Spraying contractors who assemble and repair their own drones need a folding six-arm frame with its spray tank. They fit their own motors, controller, battery and pump, drive between fields in a van, and fly all season. Arms and legs get broken, so one person must be able to replace any of them with hand tools, buying only what broke. Pesticide, fertiliser, dust, washing water and sun at up to 45 °C must not harm the frame or its wiring.

The maker is a plastics moulder with a light machine shop. Its injection presses take pieces up to 360 mm across, and it can't lay up or cut fibre composites.

| Need | Target or limit |
|---|---|
| Volume | 2,000 a year |
| Works cost | about €300, with tools |
| Spray liquid | 10 L, 10 kg |
| Frame with empty tank | 4.44 kg, within a take-off mass of 27.4 kg |
| Flight load | 2 g pull-up at take-off mass |
| Propellers | 30 inch (762 mm), at least 60 mm between discs |
| Motors | 1.1 kg, 90 mm across; 40 mm clamp; rotor axis 45 mm beyond the arm's end |
| Battery | 12 cells, 50.4 V, up to 237 x 173 x 116 mm and 6 kg; 90 A in hover |
| Folded, with motors, without propellers and antenna | 1,300 x 1,300 x 650 mm; arms stay folded at 1 g sideways |
| Unfolding | one person, no tools, 3 minutes |
| Clearance under the tank's fittings | at least 60 mm |
| Liquid left after draining on a 15° slope | at most 0.1 L |
| Pump hose | 8 mm outside |
| Satellite antenna | 50 mm round seat, above the frame |

---

**What the frame has to carry**

1. **Rotor force.** At 27.4 kg and 2 g, each rotor lifts 27.4 x 9.81 x 2 / 6 = 90 N. This force sizes the arms, their hinges and the body.

2. **Tank load.** Liquid, battery and tank come to about 17 kg. At 2 g, each of four mounts carries 17 x 9.81 x 2 / 4 = 83 N if they share it evenly.

**Where the arms fold**

3. **Rotor circle.** Six rotors stand as far from each other as from the centre. The propellers and their gap need 822 mm; I take 838, which leaves 76 mm between discs.

4. **Hinge at 430 mm.** Neighbouring hinges are as far apart as their radius. An outer arm that folds flat should be no longer than that, so the hinge belongs at 419 mm or more. At 430, the rotor is 408 mm beyond it. All arms fold the same way, by 107°. The folded motor then clears the next hinge by about 30 mm.

5. **Sideways, not down.** An arm folded down would hang 408 + 45 = 453 mm below an axis that is 465 mm above the ground. Its motor would be 12 mm off the van's floor. A vertical pivot also gives lift no lever with which to fold the arm.

**A hinge without play**

6. **Screwed sleeve.** A spring pin is quicker, but 0.1 mm of play at 20 mm from the pivot becomes 2 mm at the rotor. Instead, the tube lies in a half shell and carries a saddle with the other half of an M39 x 4 thread. A captive sleeve screws over both in 4¼ turns, and its cone wedges them on the tube. Another 3 mm of draw closes 0.34 mm of radius, for wear.

7. **Hinge pieces.** The hinge bears 90 x 0.408 = 37 N·m; I set proof at 50. Fitting, saddle and sleeve are PA6-GF30 mouldings. An M5 bolt turns in two brass bushes that meet, so the saddle's lug can't be crushed.

8. **Outer tube.** A bought carbon tube, 30 x 28 x 362 mm, has a section modulus of 639 mm³. The whole hinge moment would stress it to 58 MPa. Its supplier cuts and drills it. A plug backs its thin wall under the wedge.

9. **Inner arm.** This is an eight-sided 6063-T6 extrusion, 30 x 38 mm with a 1 mm wall. Its flats stop it turning, and an extrusion suits the cost aim better than a special carbon section. At the retaining screw's hole the moment is at most 90 x 0.728 = 66 N·m on about 940 mm³, or 70 MPa nominal. The alloy yields above 170 MPa.

10. **Transport clip.** At 1 g sideways, motor and arm ask 4.6 N·m at the hinge. A moulded C-clip snaps round the tube. I expect 4 to 6 N·m from it and 1 from the pivot's drag.

**A body that balances six arms**

11. **One moulded tub.** Two cut composite plates would be light, but the maker can't cut them and they need a separate enclosure. A PA6-GF30 tub about 325 mm across fits the press and is its own enclosure. A closed ring inside it, 3.6 mm thick at its root, balances the arms' moments. With the frame's excess mass, a pull-up brings 90 x 1.03 x 0.768 = 71 N·m to it from each arm, and 1.5 times that is 107. Heat softens the ring: with a 3.2 mm root I estimate buckling at 87 N·m at 50 °C. Resistance to buckling grows with the cube of the thickness, so 3.6 mm gives about 87 x (3.6 / 3.2)³ = 124 N·m. Each wall of the ring has a 24 mm window for a motor plug.

12. **Arm clamps.** Each arm lies in a trough under a cap with four M4 screws. Prying gives 90 x 752 / 50 = 1,350 N on the outer pair, about 680 N a screw. An M3 screw enters the arm against pull-out.

**Tank, battery and legs in one stack**

13. **Heights.** From the ground up come the outlet elbow at 77 mm, tank floor at 122, tank roof at 290, battery from 294 to 410, power leads at 420, body floor at 435 and arm axes at 465. The filler stands ahead of the body, so the tank is filled with the battery in place.

14. **Tank.** At 487 mm long it is too big for the presses, and it is hollow. Blow moulding would serve, but 2,000 tanks a year don't repay its dearer mould. Rotational moulding in HDPE does, round eight blind inserts. The floor falls to a central outlet. Threads need closer sizes than this process gives, so neck and outlet are injection moulded and spin-welded on.

15. **Mounts.** Four M6 bolts pass through aluminium spacers into brass inserts in the leg brackets. The metal takes the preload, which HDPE would lose by creep.

16. **Landing gear.** Carbon legs, 18 x 16 mm, splay 15° past the tank to a 434 mm track. Clamped sockets and tees let one leg be changed alone. Aluminium skids carry foam cushions.

**Power and hoses**

17. **Wiring.** Two 8 AWG leads run from the battery plugs through grommets to a varnished board. Six XT90 sockets face the arms and carry 15 A each in hover. Motor leads run inside the arms; the hinge's 23 mm way passes their plugs. Two fused pairs feed pump and power module. One battery plug is a pin and the other a socket, so polarity can't be reversed.

18. **Liquid.** A mesh basket hangs in the filler. Air enters through a check valve in the cap. An 8 mm push-in elbow swivels under the outlet. Both caps seal with FKM O-rings.

**Making**

- Injection moulded PA6-GF30: body, clamps, hinge pieces, tube plugs, tip sleeves, clips, leg fittings, plug holder (V0 grade) and antenna seat. They need draft and even walls. Sleeve threads are turned afterwards.
- Injection moulded ASA: canopy. PP: caps, vent button, neck ring and filter basket. HDPE: filler neck and outlet spout.
- Rotationally moulded HDPE: tank.
- Printed circuit, soldered and varnished: power board.
- Extruded or drawn, then sawn and drilled: inner arms and skids.
- Laser cut aluminium: deck and battery plate.
- Turned: pivot bushes and antenna foot.
- Compression moulded: gasket, arm seals, skid bungs and tether.
- Die cut or sawn foam: baffles, pads and cushions.
- Bought: carbon tubes, connectors, grommets, O-rings, check valve, elbow, straps, filter mesh, inserts and fasteners.

**Assembly**

1. Set the body's inserts; fit board, grommets and arm seals.
2. Screw on the leg sockets. Fit legs and tank brackets, then close the battery plugs in their holder.
3. Complete the tank with its plate, outlet and filler, and bolt it up from below. Fit the skids.
4. Build each arm on the bench, slide it in, and tighten its clamp and retaining screw.
5. Fit deck, gasket, canopy and antenna mast.

For service, canopy and deck come off and the motor lead is unplugged. Then the pivot bolt frees an outer arm, and five screws free a whole one. Spare outer tubes are sold with saddle and plug bonded on, and spare inner arms with their nuts set.

**Check against the brief**

| Target | Verdict |
|---|---|
| 2,000 a year | Moulds and cutting dies suit it; output to be tested |
| €300 | Not costed. Six identical arms, extruded inner arms and the rotational mould serve it |
| 10 L | Estimated 10.9 L to the brim; to be tested |
| 4.44 kg | Missed: estimated 5.1 kg, and I allow 0.2 kg for the changes below, so take-off mass and flight loads rise by about 3 %. Would the buyer take 28.3 kg at take-off, or 0.9 L less spray a flight? |
| 2 g | Missed at the saddle's lug, which can't yet bear 1.5 times this load damp and hot. Tubes and the body's ring have margin by the sums above; hinge, body and tank mounts to be tested |
| Flying all season | Not shown. Fatigue at the inner arm's screw holes, in the hinge and in the body is to be worked out and tested |
| Propeller gap | Met, 76 mm |
| Motor seat | Met, 39.9 mm for the 40 mm clamp |
| Battery | Size met; nearest are the leg sockets' ribs, at 3 to 4 mm. Heating at 90 A to be tested |
| Folded size | Met, about 1,140 x 1,080 x 547 mm with the antenna's mast out |
| Arms held at 1 g | To be tested; little margin |
| 3 minutes | To be tested |
| Ground clearance | Met, 77 mm; 69 mm with the cushions crushed until the skid tees touch the ground |
| 0.1 L left | Estimated 0.05 L at 15° with the tail down, most of it above the level pump pad; to be tested with a baffle in the tank |
| 8 mm hose | Met by the elbow |
| Antenna seat | Met, 50 mm across and 582 mm up, 35 above the canopy |
| Repair by hand, buying only what broke | Met for legs. Missed for arms: an outer tube needs a new saddle and plug, which are bonded to it, and an inner arm new rivet nuts. The spares come with these fitted, so hand tools are enough, but the buyer pays for more than what broke. Either these joints must be made to come apart, or the buyer must agree to such spares, which is still to be asked |
| Chemicals, dust, washing water, sun and 45 °C | To be tested |

Weak spots, all of them open:

- At 50 N·m the saddle's lug reaches an estimated 100 MPa, against about 110 for damp nylon. It nearly fills its room in the fitting, so both must grow to bear 1.5 times the flight load, as airframes do: 1.5 x 37 x 1.03 = 57 N·m instead of 50, damp and at 45 °C.
- The tank has no baffle, so liquid can surge. This can upset the drone, so a baffle that passes the filler and lets the tank drain must be worked out and flown half full.
- There is no main fuse; pulling the battery plugs is the isolator. A short could start a fire, so the plus lead needs a fuse at its battery plug that holds the motors' peak current, can break the battery's short-circuit current at 50.4 V, and fits the 25 mm between battery and floor.
- The hinges are unsealed, and only a foam baffle in each arm keeps spray that enters there from the body. It could reach the wiring, so each arm needs a seal round its motor leads, proved by spraying and washing.

The stronger lug and fitting, the tank's baffle, the main fuse and the leads' seals are still to be worked out and are not in the model that follows. They and the buyer's answers on mass and spares hold up its release.

design.py (build123d, millimetres) builds the pieces and their assembly, and ends with product, the parts list, where each made piece names the folder of its shop programs. Its other words: bodies: what moves as one, the first standing still; joins: how the copies of a body hold; joints: a tree, each at 0 in the pose drawn; after: joints that move first; holds_by: the pair that keeps a setting, or hand, or load; stops: copies that meet at the end of a range; cables: drawn only; order: each copy with the way it comes from, and how far; show: about six seconds of the product at work; set: formed after fitting; comes_out: pulls right out; slings: cloth or cord fast to two bodies; in_place: wound, tied or threaded where it sits; limbs: a latch, tab or flap that bends as part of its piece; carries: the load of its use; yearly: how many are made in a year; spec: the ratings, loads, sizes and flows of such a product; lead: screwed in along its way; tools: tool points with their payload. Part 1 of 3:

FILE: design.py
"""Six-arm folding frame of a 10 litre spray drone, as it is sold: without motors, battery, controller and pump."""
import functools
import math

from build123d import *


# Layout. The filler points to +X. Heights of the body and the arms count from the arms' axes.
ARM_Z = 465
ARM_ANGLES = [30 + 60 * k for k in range(6)]
FOLD = 107  # how far the outer arms stand folded
PARKED = [236, 139, 117, 226, 135, 211]  # from each pivot to the mouth of its lock sleeve
DRAFT, RIB_DRAFT, BORE_DRAFT, LEAD_IN = 1, 0.5, 0.75, 0.6
CLEAR = {3: 3.4, 4: 4.5, 5: 5.1}  # holes for screws; 5 is the pivot's close fit
TUBE_HOLE = 3.2  # for an M3 that pins a carbon tube
INSERT_D, INSERT_L, BOSS_D = {3: 4, 4: 5}, {3: 6, 4: 8}, {3: 7.5, 4: 9}  # heat-set inserts and their bosses, by thread
MOULDED_INSERT = {3: (6, 8), 4: (7, 9)}  # across and long: the tank's blind inserts, by thread
PIVOT_WASHER, TANK_WASHER = (5.3, 10, 1), (6.4, 18, 1.6)  # bore, outside, thickness

# Canopy: three terraces on concentric spheres, under a barrel-shaped centre band
PLAN_QUARTER = [(157, 40), (120, 104), (54, 122), (26, 156)]
CANOPY_WALL, CANOPY_RIM, CANOPY_DRAFT, BLEND = 2, 26.6, 2, 2.5
DOME_R, DOME_TOP, TERRACES, RISER = 350, 69, (0, 4, 7.5), 42
BAND_R, BAND_TOP, BAND_W = 365, 82, 96
SHOULDER_EDGE = [(-137, 78), (-50, 97), (-33, 117), (80, 116)]
CHEEK_EDGE = [(-8, 55), (26, 114)]
CANOPY_SCREW_R, POST_TOP, WELL_D, WELL_FLOOR = 146, 33, 7, 2

# Body
FLOOR, BODY_WALL, BODY_INSET, BODY_CHAMFER = -30, 2.2, 2.4, 5
LEDGE, BEAD_H, LIP_H, LIP_INSET = 25, 3, 4, 2.8
GASKET_H = 2
RING, RING_TOP, RING_WALL, RING_STAY, RING_WINDOW = 70.1, 26, 3.6, 110, 24  # the closed ring balances the arms' moments, and must not buckle over its windows; they pass an XT90 plug
TROUGH_Y, TROUGH_TOP, TROUGH_WALL = 16.5, 8, 2.6
CRADLES, CRADLE_TOP, RIB_T = (80, 100, 122, 143), -9, 2
WEBS = ((100, -13), (122, 8))  # radius of the ribs between the arms, and a height 2 above their top
CLAMP_SCREWS = [(x, y) for x in (86, 136) for y in (-22, 22)]
DECK_SCREW_R, DECK_T, DECK_APOTHEM, DECK_CORNER = 80, 1.2, 74.5, 6
DECK_WAY_R, DECK_WAY, DECK_STRAP_GRID, DECK_STRAP_SLOT = 56, (32, 16), (50, 24), (16, 4)
DECK_SCREW_SLOT, FUSE_WINDOW = 4.8, (22, 16)  # the screws' slots let the ring give without loading the deck
MAST_AT, MAST_LUG_D, MAST_LUG_T, MAST_TURN, MAST_STAY = (-50, 143), 20, 4, 130, 26
EYE_AT, EYE_D, EYE_HOLE = (47, 135), 15, 4
SHELF_X, SHELF_W = 162, 80
SEAL_T, SEAL_LIP, SEAL_SQUEEZE, PORT_FLARE = 2, 1.5, 0.45, 33

# Arm clamp
CLAMP_X, CLAMP_W, CLAMP_Z, CLAMP_T, CLAMP_WALL = (76, 150), 55, 8.3, 3.5, 2.6
CLAMP_RIB_TOP, CLAMP_RIB_OFFSET, CLAMP_CORNER = 25, 6.5, (5, 6)
RETAINER_X, RETAINER_TOP = 110, 26

# Inner arm: an eight-sided extrusion
ARM_W, ARM_H, ARM_FLAT_TOP, ARM_FLAT_SIDE, ARM_WALL, ARM_CORNER = 30, 38, 14, 16, 1, 1.5
ARM_ROOT, RIVET_HOLE, RIVET_HEAD, RIVET_BULGE, RIVET_L = 72, 5, 6, 6.4, 6.5  # M3 blind rivet nuts, as set
BAFFLE_X, BAFFLE_T, BAFFLE_GRIP, BAFFLE_HOLE = 95, 6, 0.9, 7

# Hinge. X runs along the straight arm from the pivot, Y toward the side to which it folds.
PIVOT_R, PIVOT_Y = 430, 20
SOCKET_X, SOCKET_WALL, SOCKET_PLAY, SLOT_X = (-52, -10), 2.5, 0.1, -7.5
SOCKET_SCREWS = (-42, -19)
EAR_X, EAR_Y, EAR_TOP, EAR_CORNER = (-7, 11), (-3, 28), 19.8, 5
SHELL_R, SHELL_TIP_R, SHELL_CONE, SHELL_END, SHELL_EDGE, SLOT_R = 17.5, 16.6, 40, 48, 7, 15.15
LOCK_D, LOCK_MINOR, LOCK_PITCH, LOCK_START, LOCK_TURNS = 39, 35.5, 4, 18.5, 4
STUB_GAP, SADDLE_SPAN = 58, 75  # degrees to each side of +Y: where the stub's thread begins, and where the saddle's ends
CLIP_AT, STRUT_W, STRUT_H, GUSSET_H, GUSSET = (-46, 67), 11, 26, 21, [(-42, 53), (-19, 20)]
CABLE_WAY = 23  # lets the XT90 plug on the builder's motor leads through
SADDLE_H, SADDLE_EDGE, LUG_R, SADDLE_SCREW, SADDLE_SEAT = 28.4, 7.5, 7, (11, 0), 18.3
LUG_SLOTS, LUG_SLOT_W = (-8, -2.7, 2.7, 8), 2.4
BUSH_D, BUSH_L, BUSH_FLANGE, BUSH_FLANGE_T = 7, SADDLE_H / 2, 10, 1  # the two bushes meet, so the pivot bolt bears on solid brass

# Outer arm
TUBE_D, TUBE_WALL, TUBE_X = 30, 1, (-1, 361)
PLUG_L, PLUG_FLANGE, PLUG_WALL, PLUG_LAND, PLUG_KEY, PLUG_INSERT_L, GLUE = 50, 2, 1.9, (8, 18), 3, 4, 0.2
TIP_D, TIP_L = 40, 52  # the seat of a motor with a 40 mm clamp
TIP_WALL, TIP_WEB, TIP_CELLS, TIP_SLIT, TIP_SHOULDER, TIP_BOSS = 1.1, 1.2, 8, 2, 2, 6.5
SLEEVE_L, SLEEVE_BORE, SLEEVE_THREAD_L, SLEEVE_RIBS = 46, 30.6, 22, 24
SLEEVE_LOCKED, SLEEVE_DRAW = 17.5, 3  # from the pivot to the mouth when the cones meet, and the travel that is left to take up play and wear
SLEEVE_CORD, SLEEVE_GROOVE_Z, SLEEVE_GROOVE_D, SLEEVE_GROOVE_W = 2, 40, 33.6, 2.65  # for a greased O-ring 30 x 2, squeezed 10 %
SLEEVE_OUTSIDE = [(22.2, 0), (21.3, 27), (20.3, 34), (18.8, 36), (18.5, 45), (17.5, SLEEVE_L)]

# Transport clip. X runs from its screw to the tube.
CLIP_T, CLIP_EAR, CLIP_NECK, CLIP_TIP, CLIP_SLANT = 12, 4, 13.3, (78, 19), 7
CLIP_JAW, CLIP_ROOT = 2.4, 5  # a jaw tapers from its root, so that it strains evenly
JAW_OPENS = 4.7  # degrees, to let the tube through the neck
CLIP_GAP, CLIP_BAR, CLIP_WAIST, CLIP_WEB = STRUT_H + 0.1, (7, 10), (27, 9.5), 2.4

# Landing gear
LEG_X, LEG_TOP_Y, SPLAY, LEG_D, LEG_WALL, LEG_BORE = 65, 106, 15, 18, 1, 18.1
COLLAR_D, SLIT, JAW_T, JAW_REACH, PINCH_Y, PINCH_SEAT = 24, 2.4, 3.5, 21, 16, 7
LEG_SOCKET_L, LEG_SEAT, LEG_FLANGE_T, SOCKET_PINCHES = 42, 5.5, 4, (-18, -35)
LEG_SCREWS, LEG_FLANGE = [(x, y) for x in (-12, 12) for y in (-17, -33)], (18, -40)
NEST_H, NEST_W, NEST_L, NEST_PLAY, NEST_DRAFT = 1.5, 2, 20, 0.15, 10
CROSS_SEAT = 11.5  # for the bolt that goes through each collar and its leg
BRACKET_L, BRACKET_T, BRACKET_W, BRACKET_PINCHES = 34, 4.5, 23, (11, 27)
BRACKET_INSERT, BRACKET_BOSS, BRACKET_CORE = (8, 10), (15.6, 13), 4.6  # the tank bolt's insert, its boss and the hole that is cored for the drill
TEE_H, TEE_SEAT, TEE_BARREL, TEE_EAR, TEE_PINCH, TEE_BOLT_SEAT = 36, 11.5, 28, (19, 22), (15.2, 29.5), 12.5
SKID_D, SKID_WALL, SKID_L, SKID_BORE = 18, 0.8, 490, 18.3
CUSHION_D, CUSHION_L, CUSHION_GRIP = 40, 156, 1.5
BUNG_L, BUNG_HEAD, BUNG_BARB = 12, 3, 0.3

# Tank, in the product's own heights. Rows give the centres of its rounded corners on the +Y side.
TANK_WALL, TANK_R, RECESS_R, RECESS_EDGE = 2.5, 8, 6, 5
TANK_PARTING, TANK_TOP, NOSE_TOP = 216, 290, 325
TANK_SUMP, SUMP_R, SUMP_FACETS = 122, 30, range(30, 360, 60)  # the floor falls to the outlet from all sides
TANK_KEEL, KEEL_Z = [(120, 38), (116, 76), (-116, 76), (-140, 30)], 168
TANK_BELT, TANK_BELT_H = [(168, 50), (147, 124), (114, 129), (-112, 129), (-141, 124), (-200, 33)], 24
TANK_RAIL, RAIL_H, RAIL_R = [(110, 122), (102, 137), (-100, 137), (-108, 122)], 19, 5  # stands out of the belt on each side
TANK_ROOF = [(163, 47), (134, 106), (-130, 106), (-190, 29)]
NOSE_R, NOSE_FLARE, NOSE_DEPTH, NOSE_FACETS = 43, 9, 26, range(-75, 76, 30)
NOSE_ROOT = [(148, 62, NOSE_TOP - TANK_R), (156, 88, 210), (138, 42, 192)]
TANK_LEDGE, TANK_UNDERCUT, TANK_BOLT_Y, RECESS_X, RECESS_Y = 242, 210, 124, 88, 106
TANK_BOLT_HOLE, TANK_SPACER = 10, (6.2, 8, TANK_LEDGE - TANK_UNDERCUT)  # a spacer takes its bolt's 4 N m, and the play round it the tank's scatter
PUMP_AT, PUMP_PAD, PUMP_GRID = (-120, 0, 142), (52, 72), (40, 60)  # the level face for the builder's pump, and its inserts
STRAP_GROOVE = 3  # runs right across the roof, so that it drains
NECK_X, NECK_D, NECK_TOP, MOUTH_D = 221, 102, 356, 72
OUTLET_D, OUTLET_FLANGE, OUTLET_HOLE = 42, 50, 22
SPOUT_L, SPOUT_WALL, SPOUT_FLANGE_T, SPOUT_PILOT_INSET = 19, 2.5, 2, 3  # of neck and outlet
SPOUT_PITCH, SPOUT_TURNS, SPOUT_START, RIDGE_H, RIDGE_CREST, RIDGE_FLANK = 5, 2, 14.5, 2.5, 1.9, 7  # their nearly square thread
RIDGE_PLAY, CAP_GROOVE_W, CAP_RELIEF, CAP_RELIEF_TOP = 0.3, 2.2, 5, -0.5  # the caps' thread and its run-out

# Filler. Heights count from the rim of the neck.
CAP_D, CAP_SKIRT, CAP_T, CAP_LOBES, CAP_LOBE_DEPTH = 109, 16.5, 3, 12, 1.6
CAP_HUB_D, CAP_HUB_H, CAP_SECTOR, CAP_SPOKE, CAP_TURN = 27, 1.5, (19, 44), 15, 100
CAP_RING, DRAIN_RING, RING_CORD = 82, 26, 3  # the bores of the caps' O-rings
CAP_ROOM, RING_GROOVE_W, RING_STRETCH, RING_LAND = 2.5, 4, 0.6, 1.3  # a cap that is down on the rim squeezes its ring 17 %
BUTTON_D, BUTTON_H, BUTTON_NECK, STEM_D = 21, 3.5, 11, 9.5
VENT_D, VALVE_D, VALVE_L, VALVE_SEAT = 3, 6.35, 14.6, 6.2  # a quarter-inch cartridge valve
TETHER_W, TETHER_T, TETHER_PIN, TETHER_EYE, TETHER_TONGUE, TETHER_HOLE = 14, 2, (58, -24.5), 8, 3, BUTTON_NECK + 0.6
NECK_RING_T, NECK_RING_H, NECK_RING_EAR = 2.5, 11, 3
FILTER_FLANGE, FILTER_L, FILTER_WALL, FILTER_TAPER, FILTER_LEDGE, FILTER_SPOKE = 78, 45, 1.5, 3, 5, 4
MESH_D, MESH_T, MESH_SLOT, MESH_PITCH, MESH_SLOTS = 61, 0.4, 1.2, 3.2, 17
DRAIN_WALL, DRAIN_RIBS, ELBOW_THREAD, ELBOW_NUT_H = 2, 12, 10, 5

# Battery plate, pads and straps, for packs of up to 237 x 173 x 116
PLATE_QUARTER, PLATE_T, PLATE_CORNER, PLATE_EAR = [(118, 71), (58, 88)], 1, 6, 16  # widest at the straps
PLATE_SCREW, PLATE_SLOT = (126, 55), 9  # beyond the ends of the pack; the slots point to the middle, as the tank shrinks and swells
PAD, PAD_T, PAD_PITCH, PAD_COUNT, PAD_CORNER = (56, 140), 3, 86, 3, 5
PLATE_WINDOW, WINDOW_SPREAD, WINDOW_COUNTS = (44, 14), 132, (6, 4, 6)  # under the pads, to save weight
STRAP_XS, STRAP_Y, STRAP_W, STRAP_T, STRAP_SLOT = (-PAD_PITCH / 2, PAD_PITCH / 2), 80, 20, 1.2, 4

# Power wiring
BOARD_Z, BOARD_T, BOARD_SCREW_R, BOARD_HOLE = -7.3, 2, 58, 3.2  # so high that its sockets face the ring's windows
BOARD_FRONT, BOARD_TIP, OUTLET_R, FUSE_R = (46, 12), (63, 4.5), 28, 41
XT90_PITCH, XT90_PIN, XT90_TAB, XT90_TAB_AT = 10.9, 3.6, 1.5, (9.4, 9.4)  # XT90PW
XT90_X, XT90_W, XT90_H, XT60_PITCH = (-2.5, 24.6), 20.8, 10.5, 7.2
MAIN_LEADS, MAIN_BEND, MAIN_LEAN, AS150_X = [(-12, -12), (12, -12)], 20, 1.2, 9
AUX_LEADS, AUX_PITCH, AUX_BEND, AUX_GRIP_X = [(-21, -36), (21, -36)], 5.5, 10, 29
LEAD_HOLES = {"socket": XT90_PIN + 0.2, "tab": XT90_TAB + 0.2, "main": 4.6, "pump": 1.7}
MAIN_WIRE, AUX_WIRE, GROMMET_GRIP = 6.3, 2.6, 0.2
GROMMET_HOLE, SPARE_HOLE, SPARE_WAY = 18, 10, (32, 111)  # an AS150 or an XT60 passes a grommet's hole
HOLDER_Y, HOLDER_L, HOLDER_H, HOLDER_WALL, HOLDER_SCREW_X, HOLDER_WING, LEAD_PINCH = -111, 16, 12, 2, 20.5, (34, 7), 0.3
AS150_D, AS150_WAIST, AS150_COLLAR, AS150_L = 14, 12.4, 4, 42
XT60_AT = (38, -130, 412)

# Antenna mast
FOOT_D, FOOT_BASE, FOOT_NECK, FOOT_H, FOOT_SOCKET, FOOT_SCREW_Z = 18, 8, 14, 36, 16, 29
FOOT_THREAD, FOOT_DRILL = 10, 13
STALK_D, STALK_L, SEAT_D, SEAT_T, SEAT_HUB = 6, 70, 50, 2, (10, 12)

# Sizes that follow
BASE = (Align.CENTER, Align.CENTER, Align.MIN)
HANG = (Align.CENTER, Align.CENTER, Align.MAX)
FLOOR_TOP = FLOOR + BODY_WALL
FLOOR_Z = ARM_Z + FLOOR
SKID_Z = CUSHION_D / 2
SOCKET_TOP = ARM_H / 2 + SOCKET_WALL
CAP_TOP = CAP_ROOM + CAP_T
LEVEL = Plane.XY.rotated((-SPLAY, 0, 0))  # the horizontal, as a fitting on a leg sees it


def sin(angle):
    return math.sin(math.radians(angle))


def cos(angle):
    return math.cos(math.radians(angle))


def tan(angle):
    return math.tan(math.radians(angle))


def polar(radius, angle):
    return radius * cos(angle), radius * sin(angle)


def leg_y(z):
    """Where a leg's axis passes the height z."""
    return LEG_TOP_Y + (FLOOR_Z - z) * tan(SPLAY)


def both_sides(half):
    """An outline from its +Y half."""
    return [*half, *((x, -y) for x, y in reversed(half) if y)]


def inset(points, by):
    """An anticlockwise outline with each of its edges moved inward."""
    moved = []
    for a, b, c in zip(points[-1:] + points[:-1], points, points[1:] + points[:1]):
        u, v = (Vector(b) - Vector(a)).normalized(), (Vector(c) - Vector(b)).normalized()
        shift = Vector(-u.Y - v.Y, u.X + v.X) * (by / (1 + u.dot(v)))
        moved.append((b[0] + shift.X, b[1] + shift.Y))
    return moved


def plan(by=0):
    """The outline of canopy and body."""
    return inset(both_sides(PLAN_QUARTER + [(-x, y) for x, y in reversed(PLAN_QUARTER)]), by)


def arm_section(grow=0):
    quarter = [(ARM_W / 2, ARM_FLAT_SIDE / 2), (ARM_FLAT_TOP / 2, ARM_H / 2)]
    return inset(both_sides(quarter + [(-y, z) for y, z in reversed(quarter)]), -grow)


def outline(points, plane=Plane.XY, corner=0):
    with BuildSketch(plane) as sketch:
        Polygon(*points, align=None)
        if corner:
            fillet(sketch.vertices(), corner)
    return sketch.sketch


def lofted(levels, plane=Plane.XY, mode=Mode.ADD):
    """A feature with straight sides through outlines, each given as (height, points)."""
    loft([outline(points, plane.offset(height)) for height, points in levels], ruled=True, mode=mode)


def turned(points, mode=Mode.ADD):
    """A feature revolved about Z from points (radius, z)."""
    revolve(outline(points, Plane.XZ), Axis.Z, mode=mode)


def rib(a, b, z0, z1, root):
    a, b = Vector(a), Vector(b)
    with BuildSketch(Plane(((a + b) / 2) + (0, 0, z0), x_dir=b - a, z_dir=(0, 0, 1))) as foot:
        Rectangle((b - a).length, root)
    extrude(foot.sketch, z1 - z0, taper=RIB_DRAFT)


def stay(at, angle, corners, root, aside=0):
    """An upright three-cornered rib along that bearing, through corners (distance, z); it is thickest at the height of the first."""
    half = lambda z: root / 2 - abs(z - corners[0][1]) * tan(RIB_DRAFT)
    points = [Vector(at) + Vector(x, aside + side * half(z), z).rotate(Axis.Z, angle) for x, z in corners for side in (1, -1)]
    ConvexPolyhedron([tuple(point) for point in points], align=Align.NONE)


def bosses(places, d, z0, z1, draft=RIB_DRAFT, mode=Mode.ADD):
    """Round bosses that are d across at z1 and widen toward z0."""
    wide = d / 2 + abs(z1 - z0) * tan(draft)
    with Locations(*((x, y, min(z0, z1)) for x, y in places)):
        Cone(*((wide, d / 2) if z1 > z0 else (d / 2, wide)), abs(z1 - z0), align=BASE, mode=mode)


def holes(places, d, z0, z1, plane=Plane.XY):
    with Locations(*(plane.location * Pos(x, y, min(z0, z1)) for x, y in places)):
        Cylinder(d / 2, abs(z1 - z0), align=BASE, mode=Mode.SUBTRACT)


def insert_holes(places, d, top, floor):
    """Seats for inserts of that thread, in bosses that are cored on down to the floor."""
    seat = top - INSERT_L[d] - 0.5
    holes(places, INSERT_D[d], top, seat)
    bosses(places, INSERT_D[d] - 0.1 - 2 * (seat - floor) * tan(BORE_DRAFT), seat, floor, BORE_DRAFT, Mode.SUBTRACT)


def lead_in(mouth, inward, d):
    """The chamfer at the mouth of a bore."""
    with BuildPart() as cone:
        with Locations(Plane(mouth, z_dir=inward)):
            Cone(d / 2 + LEAD_IN, d / 2 - LEAD_IN, 2 * LEAD_IN, align=BASE)
    return cone.part


CLAMP_INSERTS = [(x * cos(a) - y * sin(a), x * sin(a) + y * cos(a)) for a in ARM_ANGLES for x, y in CLAMP_SCREWS]
CANOPY_SCREWS = [polar(CANOPY_SCREW_R, a) for a in ARM_ANGLES]
DECK_SCREWS = [polar(DECK_SCREW_R, a + 30) for a in ARM_ANGLES]
BOARD_SCREWS = [polar(BOARD_SCREW_R, a + 30) for a in ARM_ANGLES]
LEG_INSERTS = [(sx * LEG_X + x, sy * (LEG_TOP_Y + y)) for sx in (-1, 1) for sy in (-1, 1) for x, y in LEG_SCREWS]
HOLDER_SCREWS = [(side * HOLDER_SCREW_X, HOLDER_Y) for side in (-1, 1)]
TANK_BOLTS = [(sx * LEG_X, sy * TANK_BOLT_Y) for sy in (1, -1) for sx in (-1, 1)]
PLATE_SCREWS = [(sx * PLATE_SCREW[0], sy * PLATE_SCREW[1]) for sx in (-1, 1) for sy in (-1, 1)]
PUMP_INSERTS = [(PUMP_AT[0] + sx * PUMP_GRID[0] / 2, sy * PUMP_GRID[1] / 2) for sx in (-1, 1) for sy in (-1, 1)]
PADS = [((k - (PAD_COUNT - 1) / 2) * PAD_PITCH, 0) for k in range(PAD_COUNT)]
LEG_L = (FLOOR_Z - SKID_Z) / cos(SPLAY) - LEG_SEAT - TEE_SEAT
BRACKET_BOLT = (0, TANK_BOLT_Y - leg_y(TANK_LEDGE))
SOCKET_CROSS, BRACKET_CROSS = sum(SOCKET_PINCHES) / 2, sum(BRACKET_PINCHES) / 2
NEST_END = LEG_FLANGE[1] / cos(SPLAY) - NEST_PLAY
SOCKET_NEST = [((0, NEST_END - NEST_W / 2), (NEST_L, NEST_W)), *(((side * (LEG_FLANGE[0] + NEST_PLAY + NEST_W / 2), NEST_END + 5 + NEST_L / 2), (NEST_W, NEST_L)) for side in (-1, 1))]
MAIN_WAYS = [(x, y - MAIN_LEAN) for x, y in MAIN_LEADS]


# ---------------------------------------------------------------- canopy and body

def riser(a, b, foot, wall):
    """All that lies beyond the bevelled step from a to b (to its left), whose foot is on the sphere of that radius."""
    centre = Vector(0, 0, DOME_TOP - DOME_R)
    p, q = (Vector(x, y, math.sqrt(foot**2 - x * x - y * y)) for x, y in (a, b))
    axis = Axis(centre, p.cross(q))
    plane = Plane(centre, x_dir=p + q, z_dir=(p + q).cross(axis.direction))
    shift, reach = wall / cos(RISER), 16
    section = [(foot + reach, -shift - reach * tan(RISER)), (foot + reach, DOME_R), (40, DOME_R), (40, reach), (foot - reach, reach), (foot - reach + 1, (reach - 1) * tan(RISER) - shift)]
    with BuildPart() as beyond:
        revolve(outline(section, plane).rotate(axis, -80), axis, 160)
    return beyond.part


def dome(terrace, wall):
    radius = DOME_R + TERRACES[terrace] - wall
    centre = DOME_TOP - DOME_R
    with BuildSketch(Plane.XZ) as section:
        with Locations((0, centre)):
            Circle(radius)
        with Locations((0, 2 * terrace + 10 - 2 * len(TERRACES))):
            Rectangle(DOME_R, DOME_R, align=Align.MIN, mode=Mode.INTERSECT)
    revolve(section.sketch, Axis.Z)


@functools.cache
def canopy_form(wall):
    """The canopy's outside, or with a wall the room inside it."""
    a, b, c, d = SHOULDER_EDGE
    cheek = riser(*CHEEK_EDGE, DOME_R + TERRACES[1], wall)
    shoulder = [riser(a, b, DOME_R, wall) & riser(b, c, DOME_R, wall), riser(c, d, DOME_R, wall)]
    cheeks, shoulders = ([*cuts, *(cut.mirror(Plane.XZ) for cut in cuts)] for cuts in ([cheek], shoulder))
    half, top, drop = BAND_W / 2 - wall * tan(45 - RISER / 2), BAND_TOP - wall, 18
    band = [(-half, top), (-half - drop * tan(RISER), top - drop), (half + drop * tan(RISER), top - drop), (half, top)]
    band_axis = Axis((0, 0, BAND_TOP - BAND_R), (0, 1, 0))
    with BuildPart() as form:
        dome(2, wall)
        for cut in cheeks:
            add(cut, mode=Mode.SUBTRACT)
        dome(1, wall)
        for cut in shoulders:
            add(cut, mode=Mode.SUBTRACT)
        dome(0, wall)
        revolve(outline(band, Plane.YZ).rotate(band_axis, -30), band_axis, 60)
        skirt = [(z, plan(wall + (z - CANOPY_RIM) * tan(CANOPY_DRAFT))) for z in (CANOPY_RIM - wall, BAND_TOP + 5)]
        lofted(skirt, mode=Mode.INTERSECT)
        fillet(form.edges().filter_by_position(Axis.Z, CANOPY_RIM + 1, BAND_TOP + 1), BLEND - wall / 2)
    return form.part


def make_canopy():
    with BuildPart() as wells:
        bosses(CANOPY_SCREWS, WELL_D + 3, BAND_TOP, POST_TOP, DRAFT)
        add(canopy_form(CANOPY_WALL / 2), mode=Mode.INTERSECT)
    with BuildPart() as canopy:
        add(canopy_form(0))
        add(canopy_form(CANOPY_WALL), mode=Mode.SUBTRACT)
        add(wells.part)
        bosses(CANOPY_SCREWS, WELL_D, BAND_TOP, POST_TOP + WELL_FLOOR, DRAFT, Mode.SUBTRACT)
        holes(CANOPY_SCREWS, CLEAR[3], POST_TOP, BAND_TOP)
    return canopy.part


def make_canopy_gasket():  # 40 Shore A, squeezed 20 %
    with BuildPart() as gasket:
        crown = ((0, 0), (GASKET_H / 2, 0.1), (GASKET_H, 0.7))
        lofted([(z, plan(0.2 + by)) for z, by in crown])
        lofted([(z, plan(LIP_INSET - by)) for z, by in crown], mode=Mode.SUBTRACT)
    return gasket.part


def tub(wall, top):
    """The levels of the body's outside, or of a face that lies so far inside it."""
    knee = FLOOR + BODY_CHAMFER + wall * tan(22.5)
    lean = lambda z: BODY_INSET + wall + (LEDGE - z) * tan(DRAFT)
    return [(FLOOR + wall, plan(lean(knee) + knee - FLOOR - wall)), (knee, plan(lean(knee))), (top, plan(lean(top)))]


SEAL_X = PLAN_QUARTER[-1][1] - BODY_INSET - (LEDGE - ARM_H / 4) * tan(DRAFT)


def port_section(x):
    """An arm's opening so far outside the wall's face; its sides flare, as a lead-in and a seat for the seal."""
    return [(y + math.copysign(1, y) * (0.3 + x * tan(PORT_FLARE)), z) for y, z in arm_section(SEAL_T)]


@functools.cache
def arm_port():
    with BuildPart() as port:
        lofted([(x, port_section(x)) for x in (-3.4, 1)], Plane.YZ.offset(SEAL_X))
    return port.part


def body_sector():
    """Ring wall, trough, cradles, clamp bosses and webs of the arm that lies along X."""
    root, rim = FLOOR + 1, PLAN_QUARTER[0][0] + 5
    with BuildPart() as sector:
        for x in CRADLES:
            rib((x, -TROUGH_Y), (x, TROUGH_Y), root, CRADLE_TOP, RIB_T + 0.4)
        extrude(outline(arm_section(), Plane.YZ), rim, mode=Mode.SUBTRACT)
        rib((RING, -RING * tan(30)), (RING, RING * tan(30)), root, RING_TOP, RING_WALL)
        for side in (-1, 1):
            rib((RING, side * TROUGH_Y), (rim, side * TROUGH_Y), root, TROUGH_TOP - 1, TROUGH_WALL)
            for x, top in WEBS:
                rib((x, side * TROUGH_Y), (x, side * x * tan(30)), root, top - 2, RIB_T)
        rib(polar(DECK_SCREW_R, 30), polar(rim, 30), root, TROUGH_TOP, RIB_T + 0.4)
        stay((0, 0), 30, [(DECK_SCREW_R + 3, TROUGH_TOP - 1), (RING_STAY, TROUGH_TOP - 1), (DECK_SCREW_R + 3, RING_TOP - 1)], RIB_T - 0.3)
        bosses(CLAMP_SCREWS, BOSS_D[4], root, TROUGH_TOP)
        for x, y in CLAMP_SCREWS:
            rib((x, math.copysign(TROUGH_Y - 0.5, y)), (x, y), root, TROUGH_TOP - 1.5, BOSS_D[4] - 0.4)
        bosses([polar(DECK_SCREW_R, 30)], BOSS_D[3], root, RING_TOP)
        bosses([polar(BOARD_SCREW_R, 30)], BOSS_D[3], root, BOARD_Z)
    return sector.part


def make_body(drilled=True):
    with BuildPart() as ribs:
        with PolarLocations(0, len(ARM_ANGLES), ARM_ANGLES[0]):
            add(body_sector())
        bosses(LEG_INSERTS, BOSS_D[4], FLOOR + 1, FLOOR + INSERT_L[4] + 3.5)
        bosses(HOLDER_SCREWS, BOSS_D[3], FLOOR + 1, FLOOR + INSERT_L[3] + 3.5)
        lofted(tub(BODY_WALL / 2, RING_TOP + 1), mode=Mode.INTERSECT)
    with BuildPart() as body:
        lofted(tub(0, LEDGE))
        fillet(body.edges().filter_by_position(Axis.Z, FLOOR - 1, LEDGE - 1), BLEND)
        lofted([(LEDGE - BEAD_H, plan(0.4)), (LEDGE, plan(0.2))])
        lofted([(LEDGE, plan(LIP_INSET)), (LEDGE + LIP_H, plan(LIP_INSET + 0.1))])
        with BuildSketch(Plane.XY.offset(LEDGE)):  # lug for the antenna mast
            with Locations(MAST_AT):
                SlotCenterPoint((6, -8), (0, 0), MAST_LUG_D)
        extrude(amount=-MAST_LUG_T, taper=DRAFT)
        for side in (1, -1):
            stay(MAST_AT, MAST_TURN, [(6, LEDGE - 1), (-16, LEDGE - 1), (-16, LEDGE - MAST_STAY)], RIB_T, side * 7)
        bosses([EYE_AT], EYE_D, LEDGE, LEDGE - BEAD_H, DRAFT)  # eye for the antenna's lead
        with BuildSketch(Plane.XY.offset(LEDGE)):  # shelf at the nose
            with Locations((SHELF_X, 0)):
                RectangleRounded(14, SHELF_W - 4, 2, align=(Align.MAX, Align.CENTER))
        extrude(amount=-BEAD_H, taper=DRAFT)
        lofted(tub(BODY_WALL, LEDGE + LIP_H + 1), mode=Mode.SUBTRACT)
        add(ribs.part)
        with PolarLocations(0, len(ARM_ANGLES), ARM_ANGLES[0]):
            add(arm_port(), mode=Mode.SUBTRACT)
        for angle in ARM_ANGLES if drilled else ():
            holes([(0, 0)], RING_WINDOW, RING - RING_WALL, RING + RING_WALL, Plane.YZ.rotated((0, 0, angle)))
        for x, side in ((x, side) for x in (-LEG_X, LEG_X) for side in (-1, 1)):  # ridges that locate the leg sockets
            for at, size in SOCKET_NEST:
                with BuildSketch(Plane.XY.offset(FLOOR)), Locations((x + at[0], side * (LEG_TOP_Y + at[1]))):
                    Rectangle(*size)
                extrude(amount=-NEST_H, taper=NEST_DRAFT)
        bosses([(0, 0)], BOSS_D[3], FLOOR, FLOOR - NEST_H, NEST_DRAFT)  # the sprue is cut off here
        insert_holes(CLAMP_INSERTS, 4, TROUGH_TOP, FLOOR_TOP)
        insert_holes(DECK_SCREWS, 3, RING_TOP, BODY_WALL)
        bosses(DECK_SCREWS, INSERT_D[3] - 0.4, FLOOR, 0, DRAFT, Mode.SUBTRACT)
        insert_holes(BOARD_SCREWS, 3, BOARD_Z, FLOOR_TOP)
        holes(LEG_INSERTS, INSERT_D[4], FLOOR, FLOOR + INSERT_L[4] + 1.5)
        holes(HOLDER_SCREWS, INSERT_D[3], FLOOR, FLOOR + INSERT_L[3] + 1.5)
        holes(MAIN_WAYS + AUX_LEADS, GROMMET_HOLE, FLOOR, FLOOR_TOP)
        holes([SPARE_WAY], SPARE_HOLE, FLOOR, FLOOR_TOP)
        holes([MAST_AT], CLEAR[4], LEDGE, LEDGE - MAST_LUG_T)
        holes([EYE_AT], EYE_HOLE, LEDGE, LEDGE - BEAD_H)
    return body.part


def make_arm_clamp():
    x0, x1 = CLAMP_X
    half, top = CLAMP_W / 2, CLAMP_Z + CLAMP_T
    with BuildPart() as clamp:
        extrude(outline(arm_section(CLAMP_WALL), Plane.YZ.offset(x0 - 1)), x1 - x0 + 2)
        with Locations((x0 - 1, 0, top)):
            Box(x1 - x0 + 2, CLAMP_W + 2, CLAMP_T, align=(Align.MIN, Align.CENTER, Align.MAX))
        for x in sorted({x for x, _ in CLAMP_SCREWS}):
            for side in (-1, 1):
                rib((x + side * CLAMP_RIB_OFFSET, -half - 1), (x + side * CLAMP_RIB_OFFSET, half + 1), CLAMP_Z, CLAMP_RIB_TOP, RIB_T)
        rib((x0 + 3, 0), (CANOPY_SCREW_R, 0), CLAMP_Z, CLAMP_RIB_TOP - 0.5, RIB_T)
        bosses([(RETAINER_X, 0)], BOSS_D[3], ARM_H / 2, RETAINER_TOP)
        bosses([(CANOPY_SCREW_R, 0)], BOSS_D[3] - 0.3, ARM_H / 2, POST_TOP)
        extrude(outline(both_sides([(x1, half - CLAMP_CORNER[1]), (x1 - CLAMP_CORNER[0], half), (x0, half)]), Plane.XY.offset(CLAMP_Z), 2), POST_TOP, taper=RIB_DRAFT, mode=Mode.INTERSECT)
        extrude(outline(arm_section(), Plane.YZ), x1, mode=Mode.SUBTRACT)
        holes(CLAMP_SCREWS, CLEAR[4], CLAMP_Z, top)
        holes([(RETAINER_X, 0)], INSERT_D[3], CLAMP_Z, RETAINER_TOP)
        holes([(CANOPY_SCREW_R, 0)], INSERT_D[3], ARM_H / 2 + CLAMP_WALL, POST_TOP)
    return clamp.part


def make_arm_seal():
    with BuildPart() as seal:
        extrude(outline(arm_section(SEAL_T + SEAL_LIP / 2), corner=2), SEAL_LIP)
        lofted([(z, port_section(z)) for z in (-BODY_WALL - 0.3, 0)])
        extrude(outline(arm_section(-SEAL_SQUEEZE), corner=ARM_CORNER), 5, both=True, mode=Mode.SUBTRACT)
    return seal.part


def make_deck():
    with BuildPart() as deck:
        with BuildSketch() as sheet:
            RegularPolygon(DECK_APOTHEM, 6, major_radius=False)
            fillet(sheet.vertices(), DECK_CORNER)
            with PolarLocations(DECK_SCREW_R, len(ARM_ANGLES)):
                SlotOverall(DECK_SCREW_SLOT, CLEAR[3], mode=Mode.SUBTRACT)
            with PolarLocations(FUSE_R, 2):  # the fuses are changed through these
                RectangleRounded(*FUSE_WINDOW, 3, mode=Mode.SUBTRACT)
            with PolarLocations(DECK_WAY_R, len(ARM_ANGLES), ARM_ANGLES[0]):  # ways for the signal leads
                SlotOverall(*DECK_WAY, rotation=90, mode=Mode.SUBTRACT)
            with GridLocations(*DECK_STRAP_GRID, 2, 2):  # slots for the controller's straps
                SlotOverall(*DECK_STRAP_SLOT, rotation=90, mode=Mode.SUBTRACT)
        extrude(amount=DECK_T)
    return deck.part


# ---------------------------------------------------------------- arms

def make_inner_arm():
    with BuildPart() as arm:
        length = PIVOT_R + SOCKET_X[1] - ARM_ROOT
        extrude(outline(arm_section(), Plane.YZ.offset(ARM_ROOT), ARM_CORNER), length)
        extrude(outline(arm_section(-ARM_WALL), Plane.YZ.offset(ARM_ROOT), ARM_CORNER - ARM_WALL), length, mode=Mode.SUBTRACT)
        with Locations(*(Plane((PIVOT_R + x, 0, side * ARM_H / 2), z_dir=(0, 0, side)) for x in SOCKET_SCREWS for side in (1, -1))):
            CounterSinkHole(RIVET_HOLE / 2, RIVET_HEAD / 2, 2 * ARM_WALL, 90)
        holes([(RETAINER_X, 0)], CLEAR[3], 0, ARM_H)
    return arm.part


def make_arm_baffle():
    """Keeps spray that comes in at the hinge out of the body; the builder slits it and lays it round the motor leads"""
    with BuildPart() as baffle:
        extrude(outline(arm_section(BAFFLE_GRIP - ARM_WALL), corner=ARM_CORNER), BAFFLE_T)
        holes([(0, 0)], BAFFLE_HOLE, 0, BAFFLE_T)
    return baffle.part


def lock_thread(start, end):
    """The ridges of the lock thread, M39 x 4, between two angles about X, counted from +Y toward +Z."""
    root, crest = SHELL_R - 0.4, LOCK_D / 2 - 0.3
    with BuildPart() as ridge:
        with BuildLine() as path:
            Helix(LOCK_PITCH, LOCK_PITCH * (end - start) / 360, SHELL_R)
        sweep(outline([(root, -1.4), (crest, -0.2), (crest, 0.2), (root, 1.4)], Plane.XZ), path.line, is_frenet=True)
    with Locations(*(Plane.YZ.location * Location((0, 0, LOCK_START + LOCK_PITCH * (k + start / 360)), start) for k in range(LOCK_TURNS))):
        add(ridge.part)


def shell(start):
    """The round form that the stub and the saddle share."""
    section = [(start, 0), (SHELL_END, 0), (SHELL_END, SHELL_TIP_R), (SHELL_CONE, SHELL_R), (start, SHELL_R)]
    revolve(outline(section).rotate(Axis.X, STUB_GAP - 2), Axis.X)


@functools.cache
def arm_socket():
    """The room for the inner arm, and the cable way beyond it."""
    x0, x1 = SOCKET_X
    with BuildPart() as room:
        mouth = SOCKET_PLAY + (x1 - x0) * tan(RIB_DRAFT)
        lofted([(x0 - LEAD_IN, arm_section(mouth + 2 * LEAD_IN)), (x0 + LEAD_IN, arm_section(mouth)), (x1, arm_section(SOCKET_PLAY))], Plane.YZ)
        with Locations(*((x0 + 2 * LEAD_IN, 0, side * (ARM_H / 2 + SOCKET_PLAY + 1)) for side in (-1, 1))):  # lands under the screws
            Box(x1 - x0, 6, 2, align=(Align.MIN, Align.CENTER, Align.CENTER), mode=Mode.SUBTRACT)
        with Locations(*((x0 + 2 * LEAD_IN, side * (ARM_W / 2 + SOCKET_PLAY + 1), 0) for side in (-1, 1))):  # and at the sides
            Box(x1 - x0, 2, 10, align=(Align.MIN, Align.CENTER, Align.CENTER), mode=Mode.SUBTRACT)
        with Locations(Plane.YZ.offset(x1)):
            Cone(CABLE_WAY / 2 + 0.3, CABLE_WAY / 2 + 0.2, 4, align=BASE)
    return room.part


@functools.cache
def tube_slot(reach=40):
    """The U-shaped room in which the outer tube lies; it opens toward +Y."""
    flare = SLOT_R + reach * tan(RIB_DRAFT)
    with BuildPart() as slot:
        with BuildSketch(Plane.YZ.offset(SLOT_X - 2)):
            with BuildLine():
                ThreePointArc((0, SLOT_R), (-SLOT_R, 0), (0, -SLOT_R))
                Polyline((0, -SLOT_R), (reach, -flare), (reach, flare), (0, SLOT_R))
            make_face()
        extrude(amount=SHELL_END - SLOT_X + 6)
        split(bisect_by=Plane((SLOT_X, PIVOT_Y, 0), z_dir=(cos(RIB_DRAFT), sin(RIB_DRAFT), 0)))
    return slot.part


def make_hinge_fitting():
    x0, x1 = SOCKET_X
    (cx, cy), half, side = CLIP_AT, STRUT_W / 2, ARM_W / 2 + SOCKET_WALL
    crowned = arm_section(SOCKET_WALL)
    crowned = [(side + 0.2, 0), *crowned[:4], (-side - 0.2, 0), *crowned[4:]]
    with BuildPart() as fitting:
        shell(SLOT_X - 1)
        lock_thread(STUB_GAP, 360 - STUB_GAP)
        edge = [(SLOT_X - 2, SHELL_EDGE), (SHELL_CONE - 2, SHELL_EDGE), (SHELL_END + 1, SHELL_EDGE - 4), (SHELL_END + 1, 30), (SLOT_X - 2, 30)]
        extrude(outline(edge), EAR_TOP + 2, both=True, mode=Mode.SUBTRACT)
        with BuildPart() as socket:
            extrude(outline(crowned, Plane.YZ.offset(x0 - 1)), EAR_X[0] + 3 - x0)
            extrude(outline([(x0, -30), (EAR_X[0] + 1.5, -30), (EAR_X[0] + 1.5, 30), (x0, 30)]), 25, both=True, taper=RIB_DRAFT, mode=Mode.INTERSECT)
        with BuildSketch() as ear:
            Polygon((EAR_X[0] - 1.5, EAR_Y[0]), (EAR_X[1], EAR_Y[0]), (EAR_X[1], EAR_Y[1]), (EAR_X[0] - 1.5, EAR_Y[1]), align=None)
            fillet(ear.vertices().group_by(Axis.Y)[-1], EAR_CORNER)
        extrude(amount=EAR_TOP, both=True, taper=DRAFT)
        with BuildSketch() as strut:
            Polygon((cx - half, side - 5), (cx + half, side - 5), (cx + half, cy + half - 0.3), (cx - half, cy + half - 0.3), align=None)
            fillet(strut.vertices().group_by(Axis.Y)[-1], half - 1.2)
        extrude(amount=STRUT_H / 2, both=True, taper=DRAFT)
        gusset = [(cx, side - 3), (GUSSET[1][0], side - 3), GUSSET[1], GUSSET[0], (cx, GUSSET[0][1])]
        extrude(outline(gusset), GUSSET_H / 2, both=True, taper=DRAFT)
        for pocket, top in fitting_pockets():
            extrude(outline(pocket, Plane.XY.offset(-STRUT_H / 2 - 1), 1), top + STRUT_H / 2 + 1, taper=DRAFT, mode=Mode.SUBTRACT)
        add(arm_socket(), mode=Mode.SUBTRACT)
        add(tube_slot(), mode=Mode.SUBTRACT)
        holes([(x, 0) for x in SOCKET_SCREWS], CLEAR[3], -ARM_H, ARM_H)
        holes([(0, PIVOT_Y)], CLEAR[5], -ARM_H, ARM_H)
        for side in (1, -1):
            bosses([CLIP_AT], CLEAR[4], side * STRUT_H, 0, DRAFT, Mode.SUBTRACT)
    return fitting.part


def fitting_pockets():
    """The pockets under the clip's strut and its gusset, each with the height of its roof."""
    (cx, cy), half, side = CLIP_AT, STRUT_W / 2 - 2, ARM_W / 2 + SOCKET_WALL + 0.6
    strut = [(cx - half, side), (cx + half, side), (cx + half, cy - 4.5), (cx - half, cy - 4.5)]
    gusset = [(cx + half + 2, side), (GUSSET[1][0] - 1.5, side), (cx + half + 2, GUSSET[0][1] - 6)]
    return (strut, STRUT_H / 2 - 2.2), (gusset, GUSSET_H / 2 - 2.2)


def make_hinge_saddle(pivot_hole=BUSH_D):
    half, slot = SADDLE_H / 2, LUG_SLOT_W / 2
    with BuildPart() as slots:
        for z in LUG_SLOTS:
            extrude(outline([(10, z - slot + 0.15), (30, z - slot - 0.15), (30, z + slot + 0.15), (10, z + slot - 0.15)], Plane.YZ), LUG_R + 0.5, both=True)
        holes([(0, 0)], 2 * SHELL_R + 0.4, -LUG_R - 1, LUG_R + 1, Plane.YZ)
    with BuildPart() as saddle:
        shell(0)
        lock_thread(-SADDLE_SPAN, SADDLE_SPAN)
        with BuildSketch():
            with BuildLine():
                Polyline((-LUG_R, PIVOT_Y), (-LUG_R - 0.2, 0), (LUG_R + 0.2, 0), (LUG_R, PIVOT_Y))
                ThreePointArc((LUG_R, PIVOT_Y), (0, PIVOT_Y + LUG_R), (-LUG_R, PIVOT_Y))
            make_face()
        extrude(amount=half + 1, both=True)
        with Locations(Plane.XZ.location * Pos(*SADDLE_SCREW, -SADDLE_SEAT)):
            Cone(3.2, 3.4, 4, align=BASE)
        lean = lambda y: half - (y - PIVOT_Y) * tan(RIB_DRAFT)
        extrude(outline([(y, s * lean(y)) for y, s in ((SADDLE_EDGE, -1), (30, -1), (30, 1), (SADDLE_EDGE, 1))], Plane.YZ), SHELL_END + 1, both=True, mode=Mode.INTERSECT)
        add(slots.part, mode=Mode.SUBTRACT)
        holes([(0, 0)], TUBE_D + GLUE, -LUG_R - 1, SHELL_END + 1, Plane.YZ)
        holes([(0, PIVOT_Y)], pivot_hole, -SADDLE_H, SADDLE_H)
        holes([SADDLE_SCREW], CLEAR[3], 0, -SADDLE_SEAT, Plane.XZ)
    return saddle.part


def bush_profile():
    """(radius, z) round the bush's section; its flange stands on z = 0, and its shank is knurled."""
    bore, seat = CLEAR[5] / 2, BUSH_D / 2 + 0.03
    return [(bore, -BUSH_L), (seat - 0.3, -BUSH_L), (seat, 0.6 - BUSH_L), (seat, 0), (BUSH_FLANGE / 2, 0), (BUSH_FLANGE / 2, BUSH_FLANGE_T), (bore, BUSH_FLANGE_T)]


def make_pivot_bush():
    with BuildPart() as bush:
        turned(bush_profile())
    return bush.part


PLUG_D = TUBE_D - 2 * TUBE_WALL - GLUE
PLUG_SCREW_Z = SADDLE_SCREW[0] - TUBE_X[0] + PLUG_FLANGE
TIP_X = TUBE_X[1] + TIP_SHOULDER - TIP_L


@functools.cache
def plug_room():
    """The plug's bore, which leaves a flat land for the insert."""
    bore, (wide, long) = PLUG_D / 2 - PLUG_WALL, PLUG_LAND
    flat, lean = PLUG_D / 2 - PLUG_INSERT_L - 0.2, long * tan(DRAFT)
    with BuildPart() as room:
        bosses([(0, 0)], 2 * bore - PLUG_L * tan(RIB_DRAFT), PLUG_L, 0)
        lofted([(z, [(flat + d, d - wide / 2), (TUBE_D, d - wide / 2), (TUBE_D, wide / 2 - d), (flat + d, wide / 2 - d)]) for z, d in ((0, 0), (long, lean))], mode=Mode.SUBTRACT)
    return room.part


def make_tube_plug():
    """Backs the tube under the lock's wedge; its key, in the tube's notch, brings its insert under the saddle's screw"""
    with BuildPart() as plug:
        with Locations((TUBE_D / 2 - 0.2, 0, 0)):
            Box(2, PLUG_KEY - GLUE, PLUG_FLANGE + PLUG_KEY - GLUE, align=(Align.MAX, Align.CENTER, Align.MIN))
        turned([(0, 0), (TUBE_D / 2 - 0.1, 0), (TUBE_D / 2 - 0.1, PLUG_FLANGE), (PLUG_D / 2, PLUG_FLANGE), (PLUG_D / 2, PLUG_L - 0.5), (PLUG_D / 2 - 0.5, PLUG_L), (0, PLUG_L)])
        add(plug_room(), mode=Mode.SUBTRACT)
        holes([(0, PLUG_SCREW_Z)], INSERT_D[3], 0, TUBE_D, Plane.YZ)
    return plug.part


def make_outer_tube():
    """Its maker supplies it cut to length, drilled and notched."""
    with BuildPart() as tube:
        with BuildSketch(Plane.YZ.offset(TUBE_X[0])):
            Circle(TUBE_D / 2)
            Circle(TUBE_D / 2 - TUBE_WALL, mode=Mode.SUBTRACT)
        extrude(amount=TUBE_X[1] - TUBE_X[0])
        holes([SADDLE_SCREW, (TIP_X + TIP_L / 2, 0)], TUBE_HOLE, 0, -TUBE_D, Plane.XZ)
        with Locations((TUBE_X[0], TUBE_D / 2, 0)):
            Box(2 * PLUG_KEY, TUBE_D / 2, PLUG_KEY, mode=Mode.SUBTRACT)
    return tube.part


def make_lock_sleeve(lathe=True):
    """Its cone wedges the stub and the saddle on the tube. Its thread and its ring's groove are cut after moulding"""
    cone, end = SHELL_CONE - SLEEVE_LOCKED, SHELL_END - SLEEVE_LOCKED + SLEEVE_DRAW + 0.5
    narrow = SHELL_R - (SHELL_R - SHELL_TIP_R) * (end - cone) / (SHELL_END - SHELL_CONE)
    inside = [(SLEEVE_BORE / 2, SLEEVE_L), (SLEEVE_BORE / 2 + 0.2, end), (narrow, end), (SHELL_R, cone), (LOCK_MINOR / 2, SLEEVE_THREAD_L)]
    inside += [(LOCK_D / 2, SLEEVE_THREAD_L), (LOCK_D / 2, 0.6)] if lathe else [(LOCK_MINOR / 2 + 0.25, 2.6)]
    inside += [(LOCK_D / 2 + 0.6, 0)]
    (r0, _), (r1, z1), (r2, z2) = SLEEVE_OUTSIDE[:3]
    with BuildPart() as grip:
        lofted([(z, [(r - 1, -w), (r + 0.7, -w + 0.4), (r + 0.7, w - 0.4), (r - 1, w)]) for r, z, w in ((r0, 0, 1.6), (r1, z1, 1.3), (r2 - 0.9, z2 - 0.5, 1.1))])
    with BuildPart() as sleeve:
        turned([(0, 0), *SLEEVE_OUTSIDE, (0, SLEEVE_L)])
        with PolarLocations(0, SLEEVE_RIBS):
            add(grip.part)
        turned([(0, 0), (0, SLEEVE_L), *inside], Mode.SUBTRACT)
        if lathe:
            holes([(0, 0)], SLEEVE_GROOVE_D, SLEEVE_GROOVE_Z - SLEEVE_GROOVE_W / 2, SLEEVE_GROOVE_Z + SLEEVE_GROOVE_W / 2)
    return sleeve.part


@functools.cache
def tip_cells():
    """The cells between a tip sleeve's two walls, from its inner end to the web in its middle"""
    inner, outer, deep = TUBE_D / 2 + TIP_WALL, TIP_D / 2 - TIP_WALL, (TIP_L - TIP_WEB) / 2
    lean = deep * tan(RIB_DRAFT)
    with BuildPart() as cells:
        turned([(inner, 0), (outer, 0), (outer - lean, deep), (inner + lean, deep)])
        for k in range(TIP_CELLS):
            half = TIP_WALL / 2 if k else TIP_SLIT / 2 + TIP_WALL
            fin = [(z, [(-half - d, -TIP_D), (half + d, -TIP_D), (half + d, 0), (-half - d, 0)]) for z, d in ((0, 0), (deep, lean))]
            lofted(fin, Plane.XY.rotated((0, 0, 360 * k / TIP_CELLS)), Mode.SUBTRACT)
        holes([(0, TIP_L / 2)], TIP_BOSS, 0, TIP_D, Plane.YZ)
    return cells.part


def tip_bore(drilled):
    """The seat of the tube, up to the shoulder; it is cored with draft and drilled straight."""
    deep = TIP_L - TIP_SHOULDER
    with BuildPart() as bore:
        if drilled:
            turned([(0, 0), (TUBE_D / 2, 0), (TUBE_D / 2, deep), (0, deep + TUBE_D / 2 / tan(59))])
        else:
            Cone(TUBE_D / 2 - 0.05, TUBE_D / 2 - 0.05 - deep * tan(RIB_DRAFT), deep, align=BASE)
        Cone(TUBE_D / 2 + LEAD_IN / 2, TUBE_D / 2 - LEAD_IN / 2, 2 * LEAD_IN, align=BASE)
    return bore.part

def make_tip_sleeve(drilled=True):
    """Slit underneath, so that the motor's clamp closes it on the tube; a set screw under that clamp pins it through the tube's wall."""
    with BuildPart() as sleeve:
        Cylinder(TIP_D / 2 - 0.05, TIP_L, align=BASE)
        chamfer(sleeve.edges().filter_by(GeomType.CIRCLE), 0.3)
        add([tip_bore(drilled), tip_cells(), tip_cells().mirror(Plane.XY.offset(TIP_L / 2))], mode=Mode.SUBTRACT)
        holes([(0, 0)], TUBE_D - 2 * TUBE_WALL, 0, TIP_L)
        slit = [(-TIP_SLIT / 2 - 0.1, -TIP_D / 2), (TIP_SLIT / 2 + 0.1, -TIP_D / 2), (TIP_SLIT / 2 - 0.1, -TUBE_D / 3), (0.1 - TIP_SLIT / 2, -TUBE_D / 3)]
        extrude(outline(slit), TIP_L, mode=Mode.SUBTRACT)
        if drilled:
            holes([(0, TIP_L / 2)], 3, 0, TIP_D, Plane.YZ)  # M3
    return sleeve.part


CLIP_SEAT = PIVOT_Y - CLIP_AT[0] * sin(FOLD) + (CLIP_AT[1] - PIVOT_Y) * cos(FOLD)  # from the clip's screw to the folded tube's axis
CLIP_NECK_X = CLIP_SEAT + math.sqrt((TUBE_D / 2) ** 2 - CLIP_NECK**2)
JAW_ROOT = (CLIP_SEAT - 14, 11)


def fork_outline(plane, lean):
    """The clip's two ears and two jaws, so much leaner all round."""
    (tip_x, tip_z), (bar0, bar1) = CLIP_TIP, CLIP_BAR
    r, neck, jaw = TUBE_D / 2 + lean, CLIP_NECK + lean, CLIP_JAW - 2 * lean
    gap, ear, end = CLIP_GAP / 2 + lean, CLIP_GAP / 2 + CLIP_EAR - lean, lean - CLIP_T / 2
    back = [(CLIP_SEAT + x, z) for x, z in (polar(TUBE_D / 2 + t - lean, a) for t, a in ((CLIP_ROOT, 135), ((CLIP_ROOT + CLIP_JAW) / 2, 100), (CLIP_JAW, 65)))]
    with BuildSketch(plane) as fork:
        with BuildLine():
            Polyline((bar0 + lean, 0), (bar0 + lean, gap), (end, gap), (end, ear), (bar1 + 1 - lean, ear), (CLIP_WAIST[0], CLIP_WAIST[1] - lean), back[0])
            ThreePointArc(*back)
            Polyline(back[-1], (tip_x - lean, tip_z + lean + jaw), (tip_x - lean, tip_z + lean), (CLIP_NECK_X, neck))
            mirror(about=Plane.XZ)
            ThreePointArc((CLIP_NECK_X, neck), (CLIP_SEAT - r, 0), (CLIP_NECK_X, -neck))
        make_face()
    return fork.sketch


def make_transport_clip():
    back, half, tip, ear, bar1 = CLIP_SEAT - TUBE_D / 2 - CLIP_ROOT + 1, CLIP_T / 2, CLIP_TIP, CLIP_GAP / 2, CLIP_BAR[1]
    face = Plane.XZ.offset(-half)
    with BuildPart() as clip:
        loft([fork_outline(face, 0), fork_outline(face.offset(CLIP_T), 0.12)], ruled=True)
        for side in (1, -1):
            window = [(bar1, CLIP_WEB / 2), (back, CLIP_WEB / 2), (back + 2, CLIP_WAIST[1]), (CLIP_WAIST[0] - 1, CLIP_WAIST[1] - 2.8), (bar1, ear + 1)]
            window = [(x, side * z) for x, z in window[::side]]
            lofted([(0, window), (CLIP_T, inset(window, -0.15))], face, Mode.SUBTRACT)
        with BuildSketch() as top_view:
            Polygon((-half - 1, half), (-half + 0.3, -half), (tip[0] - CLIP_SLANT, -half), (tip[0], half - 1), (tip[0] + 1, half), align=None)
            fillet(top_view.vertices().sort_by(Axis.X)[1], half - 0.5)
        extrude(amount=TUBE_D, both=True, mode=Mode.INTERSECT)
        holes([(0, 0)], CLEAR[4], -TUBE_D, TUBE_D)
    return clip.part


# ---------------------------------------------------------------- landing gear: Z runs up the leg, Y outward

def slit_collar(length):
    """A collar with two jaws that runs from beyond the flange to z = length."""
    start, jaws = -math.copysign(12, length), SLIT / 2 + JAW_T + 0.5
    bosses([(0, 0)], COLLAR_D - 0.2, start, length, BORE_DRAFT)
    lean = abs(length - start) * tan(RIB_DRAFT)
    lofted([(z, [(-jaws - d, 0), (jaws + d, 0), (jaws + d, JAW_REACH + d), (-jaws - d, JAW_REACH + d)]) for z, d in ((start, lean), (length, 0))])


def slit_and_pinch(length, pinches):
    start = -math.copysign(12, length)
    lofted([(z, [(-w, LEG_D / 2 - 3), (w, LEG_D / 2 - 3), (w, JAW_REACH + 2), (-w, JAW_REACH + 2)]) for z, w in ((start, SLIT / 2 - 0.45), (length, SLIT / 2 + 0.05))], mode=Mode.SUBTRACT)
    add(lead_in((0, 0, length), (0, 0, -length), LEG_BORE), mode=Mode.SUBTRACT)
    for side in (1, -1):  # square seats for the heads and nuts
        holes([(PINCH_Y, z) for z in pinches], PINCH_SEAT, side * (SLIT / 2 + JAW_T), side * 6, Plane.YZ)
        holes([(0, sum(pinches) / 2)], PINCH_SEAT, side * CROSS_SEAT, side * COLLAR_D, Plane.YZ)
    holes([(PINCH_Y, z) for z in pinches], CLEAR[3], -6, 6, Plane.YZ)
    holes([(0, sum(pinches) / 2)], CLEAR[3], -COLLAR_D, COLLAR_D, Plane.YZ)


def flange_slots(places, d, depth):
    """Slots along the leg that let upright screws through a level flange, which reaches from LEVEL to that depth."""
    way = Vector(0, 0, math.copysign(1, depth))
    for x, y in places:
        with BuildSketch(Plane(LEVEL.from_local_coords((x, y, depth / 2)) - way * 5, x_dir=(0, 1, 0), z_dir=way)) as slot:
            SlotOverall(d * cos(SPLAY) + abs(depth) * sin(SPLAY) - 0.1, d - 0.2)
        extrude(slot.sketch, 10, taper=-DRAFT, mode=Mode.SUBTRACT)


def make_leg_socket():
    wide, reach = LEG_FLANGE
    flange = [(-wide, reach), (wide, reach), (wide, -13), (COLLAR_D / 2 + 1, 0), (COLLAR_D / 2 + 1, 15), (-COLLAR_D / 2 - 1, 15), (-COLLAR_D / 2 - 1, 0), (-wide, -13)]
    with BuildPart() as socket:
        extrude(outline(flange, Plane.XY.offset(14), 4), -26, taper=DRAFT)
        split(bisect_by=LEVEL.offset(-LEG_FLANGE_T))
        slit_collar(-LEG_SOCKET_L)
        lofted([(z, [(-t, y), (t, y), (t, 0), (-t, 0)]) for z, y, t in ((10, reach + 1, 1.9), (-LEG_SOCKET_L + 6, -COLLAR_D / 2 + 1, 1.4))])
        split(bisect_by=LEVEL, keep=Keep.BOTTOM)
        holes([(0, 0)], LEG_BORE, -LEG_SEAT, -LEG_SOCKET_L)
        bosses([(0, 0)], LEG_D - 1, 5, 2.5 - LEG_SEAT, DRAFT, Mode.SUBTRACT)
        slit_and_pinch(-LEG_SOCKET_L, SOCKET_PINCHES)
        flange_slots(LEG_SCREWS, CLEAR[4], -LEG_FLANGE_T)
    return socket.part


BRACKET_BOSS_H = BRACKET_INSERT[1] + 0.5
BRACKET_BOSS_AT = LEVEL.from_local_coords((*BRACKET_BOLT, BRACKET_BOSS_H / 2))
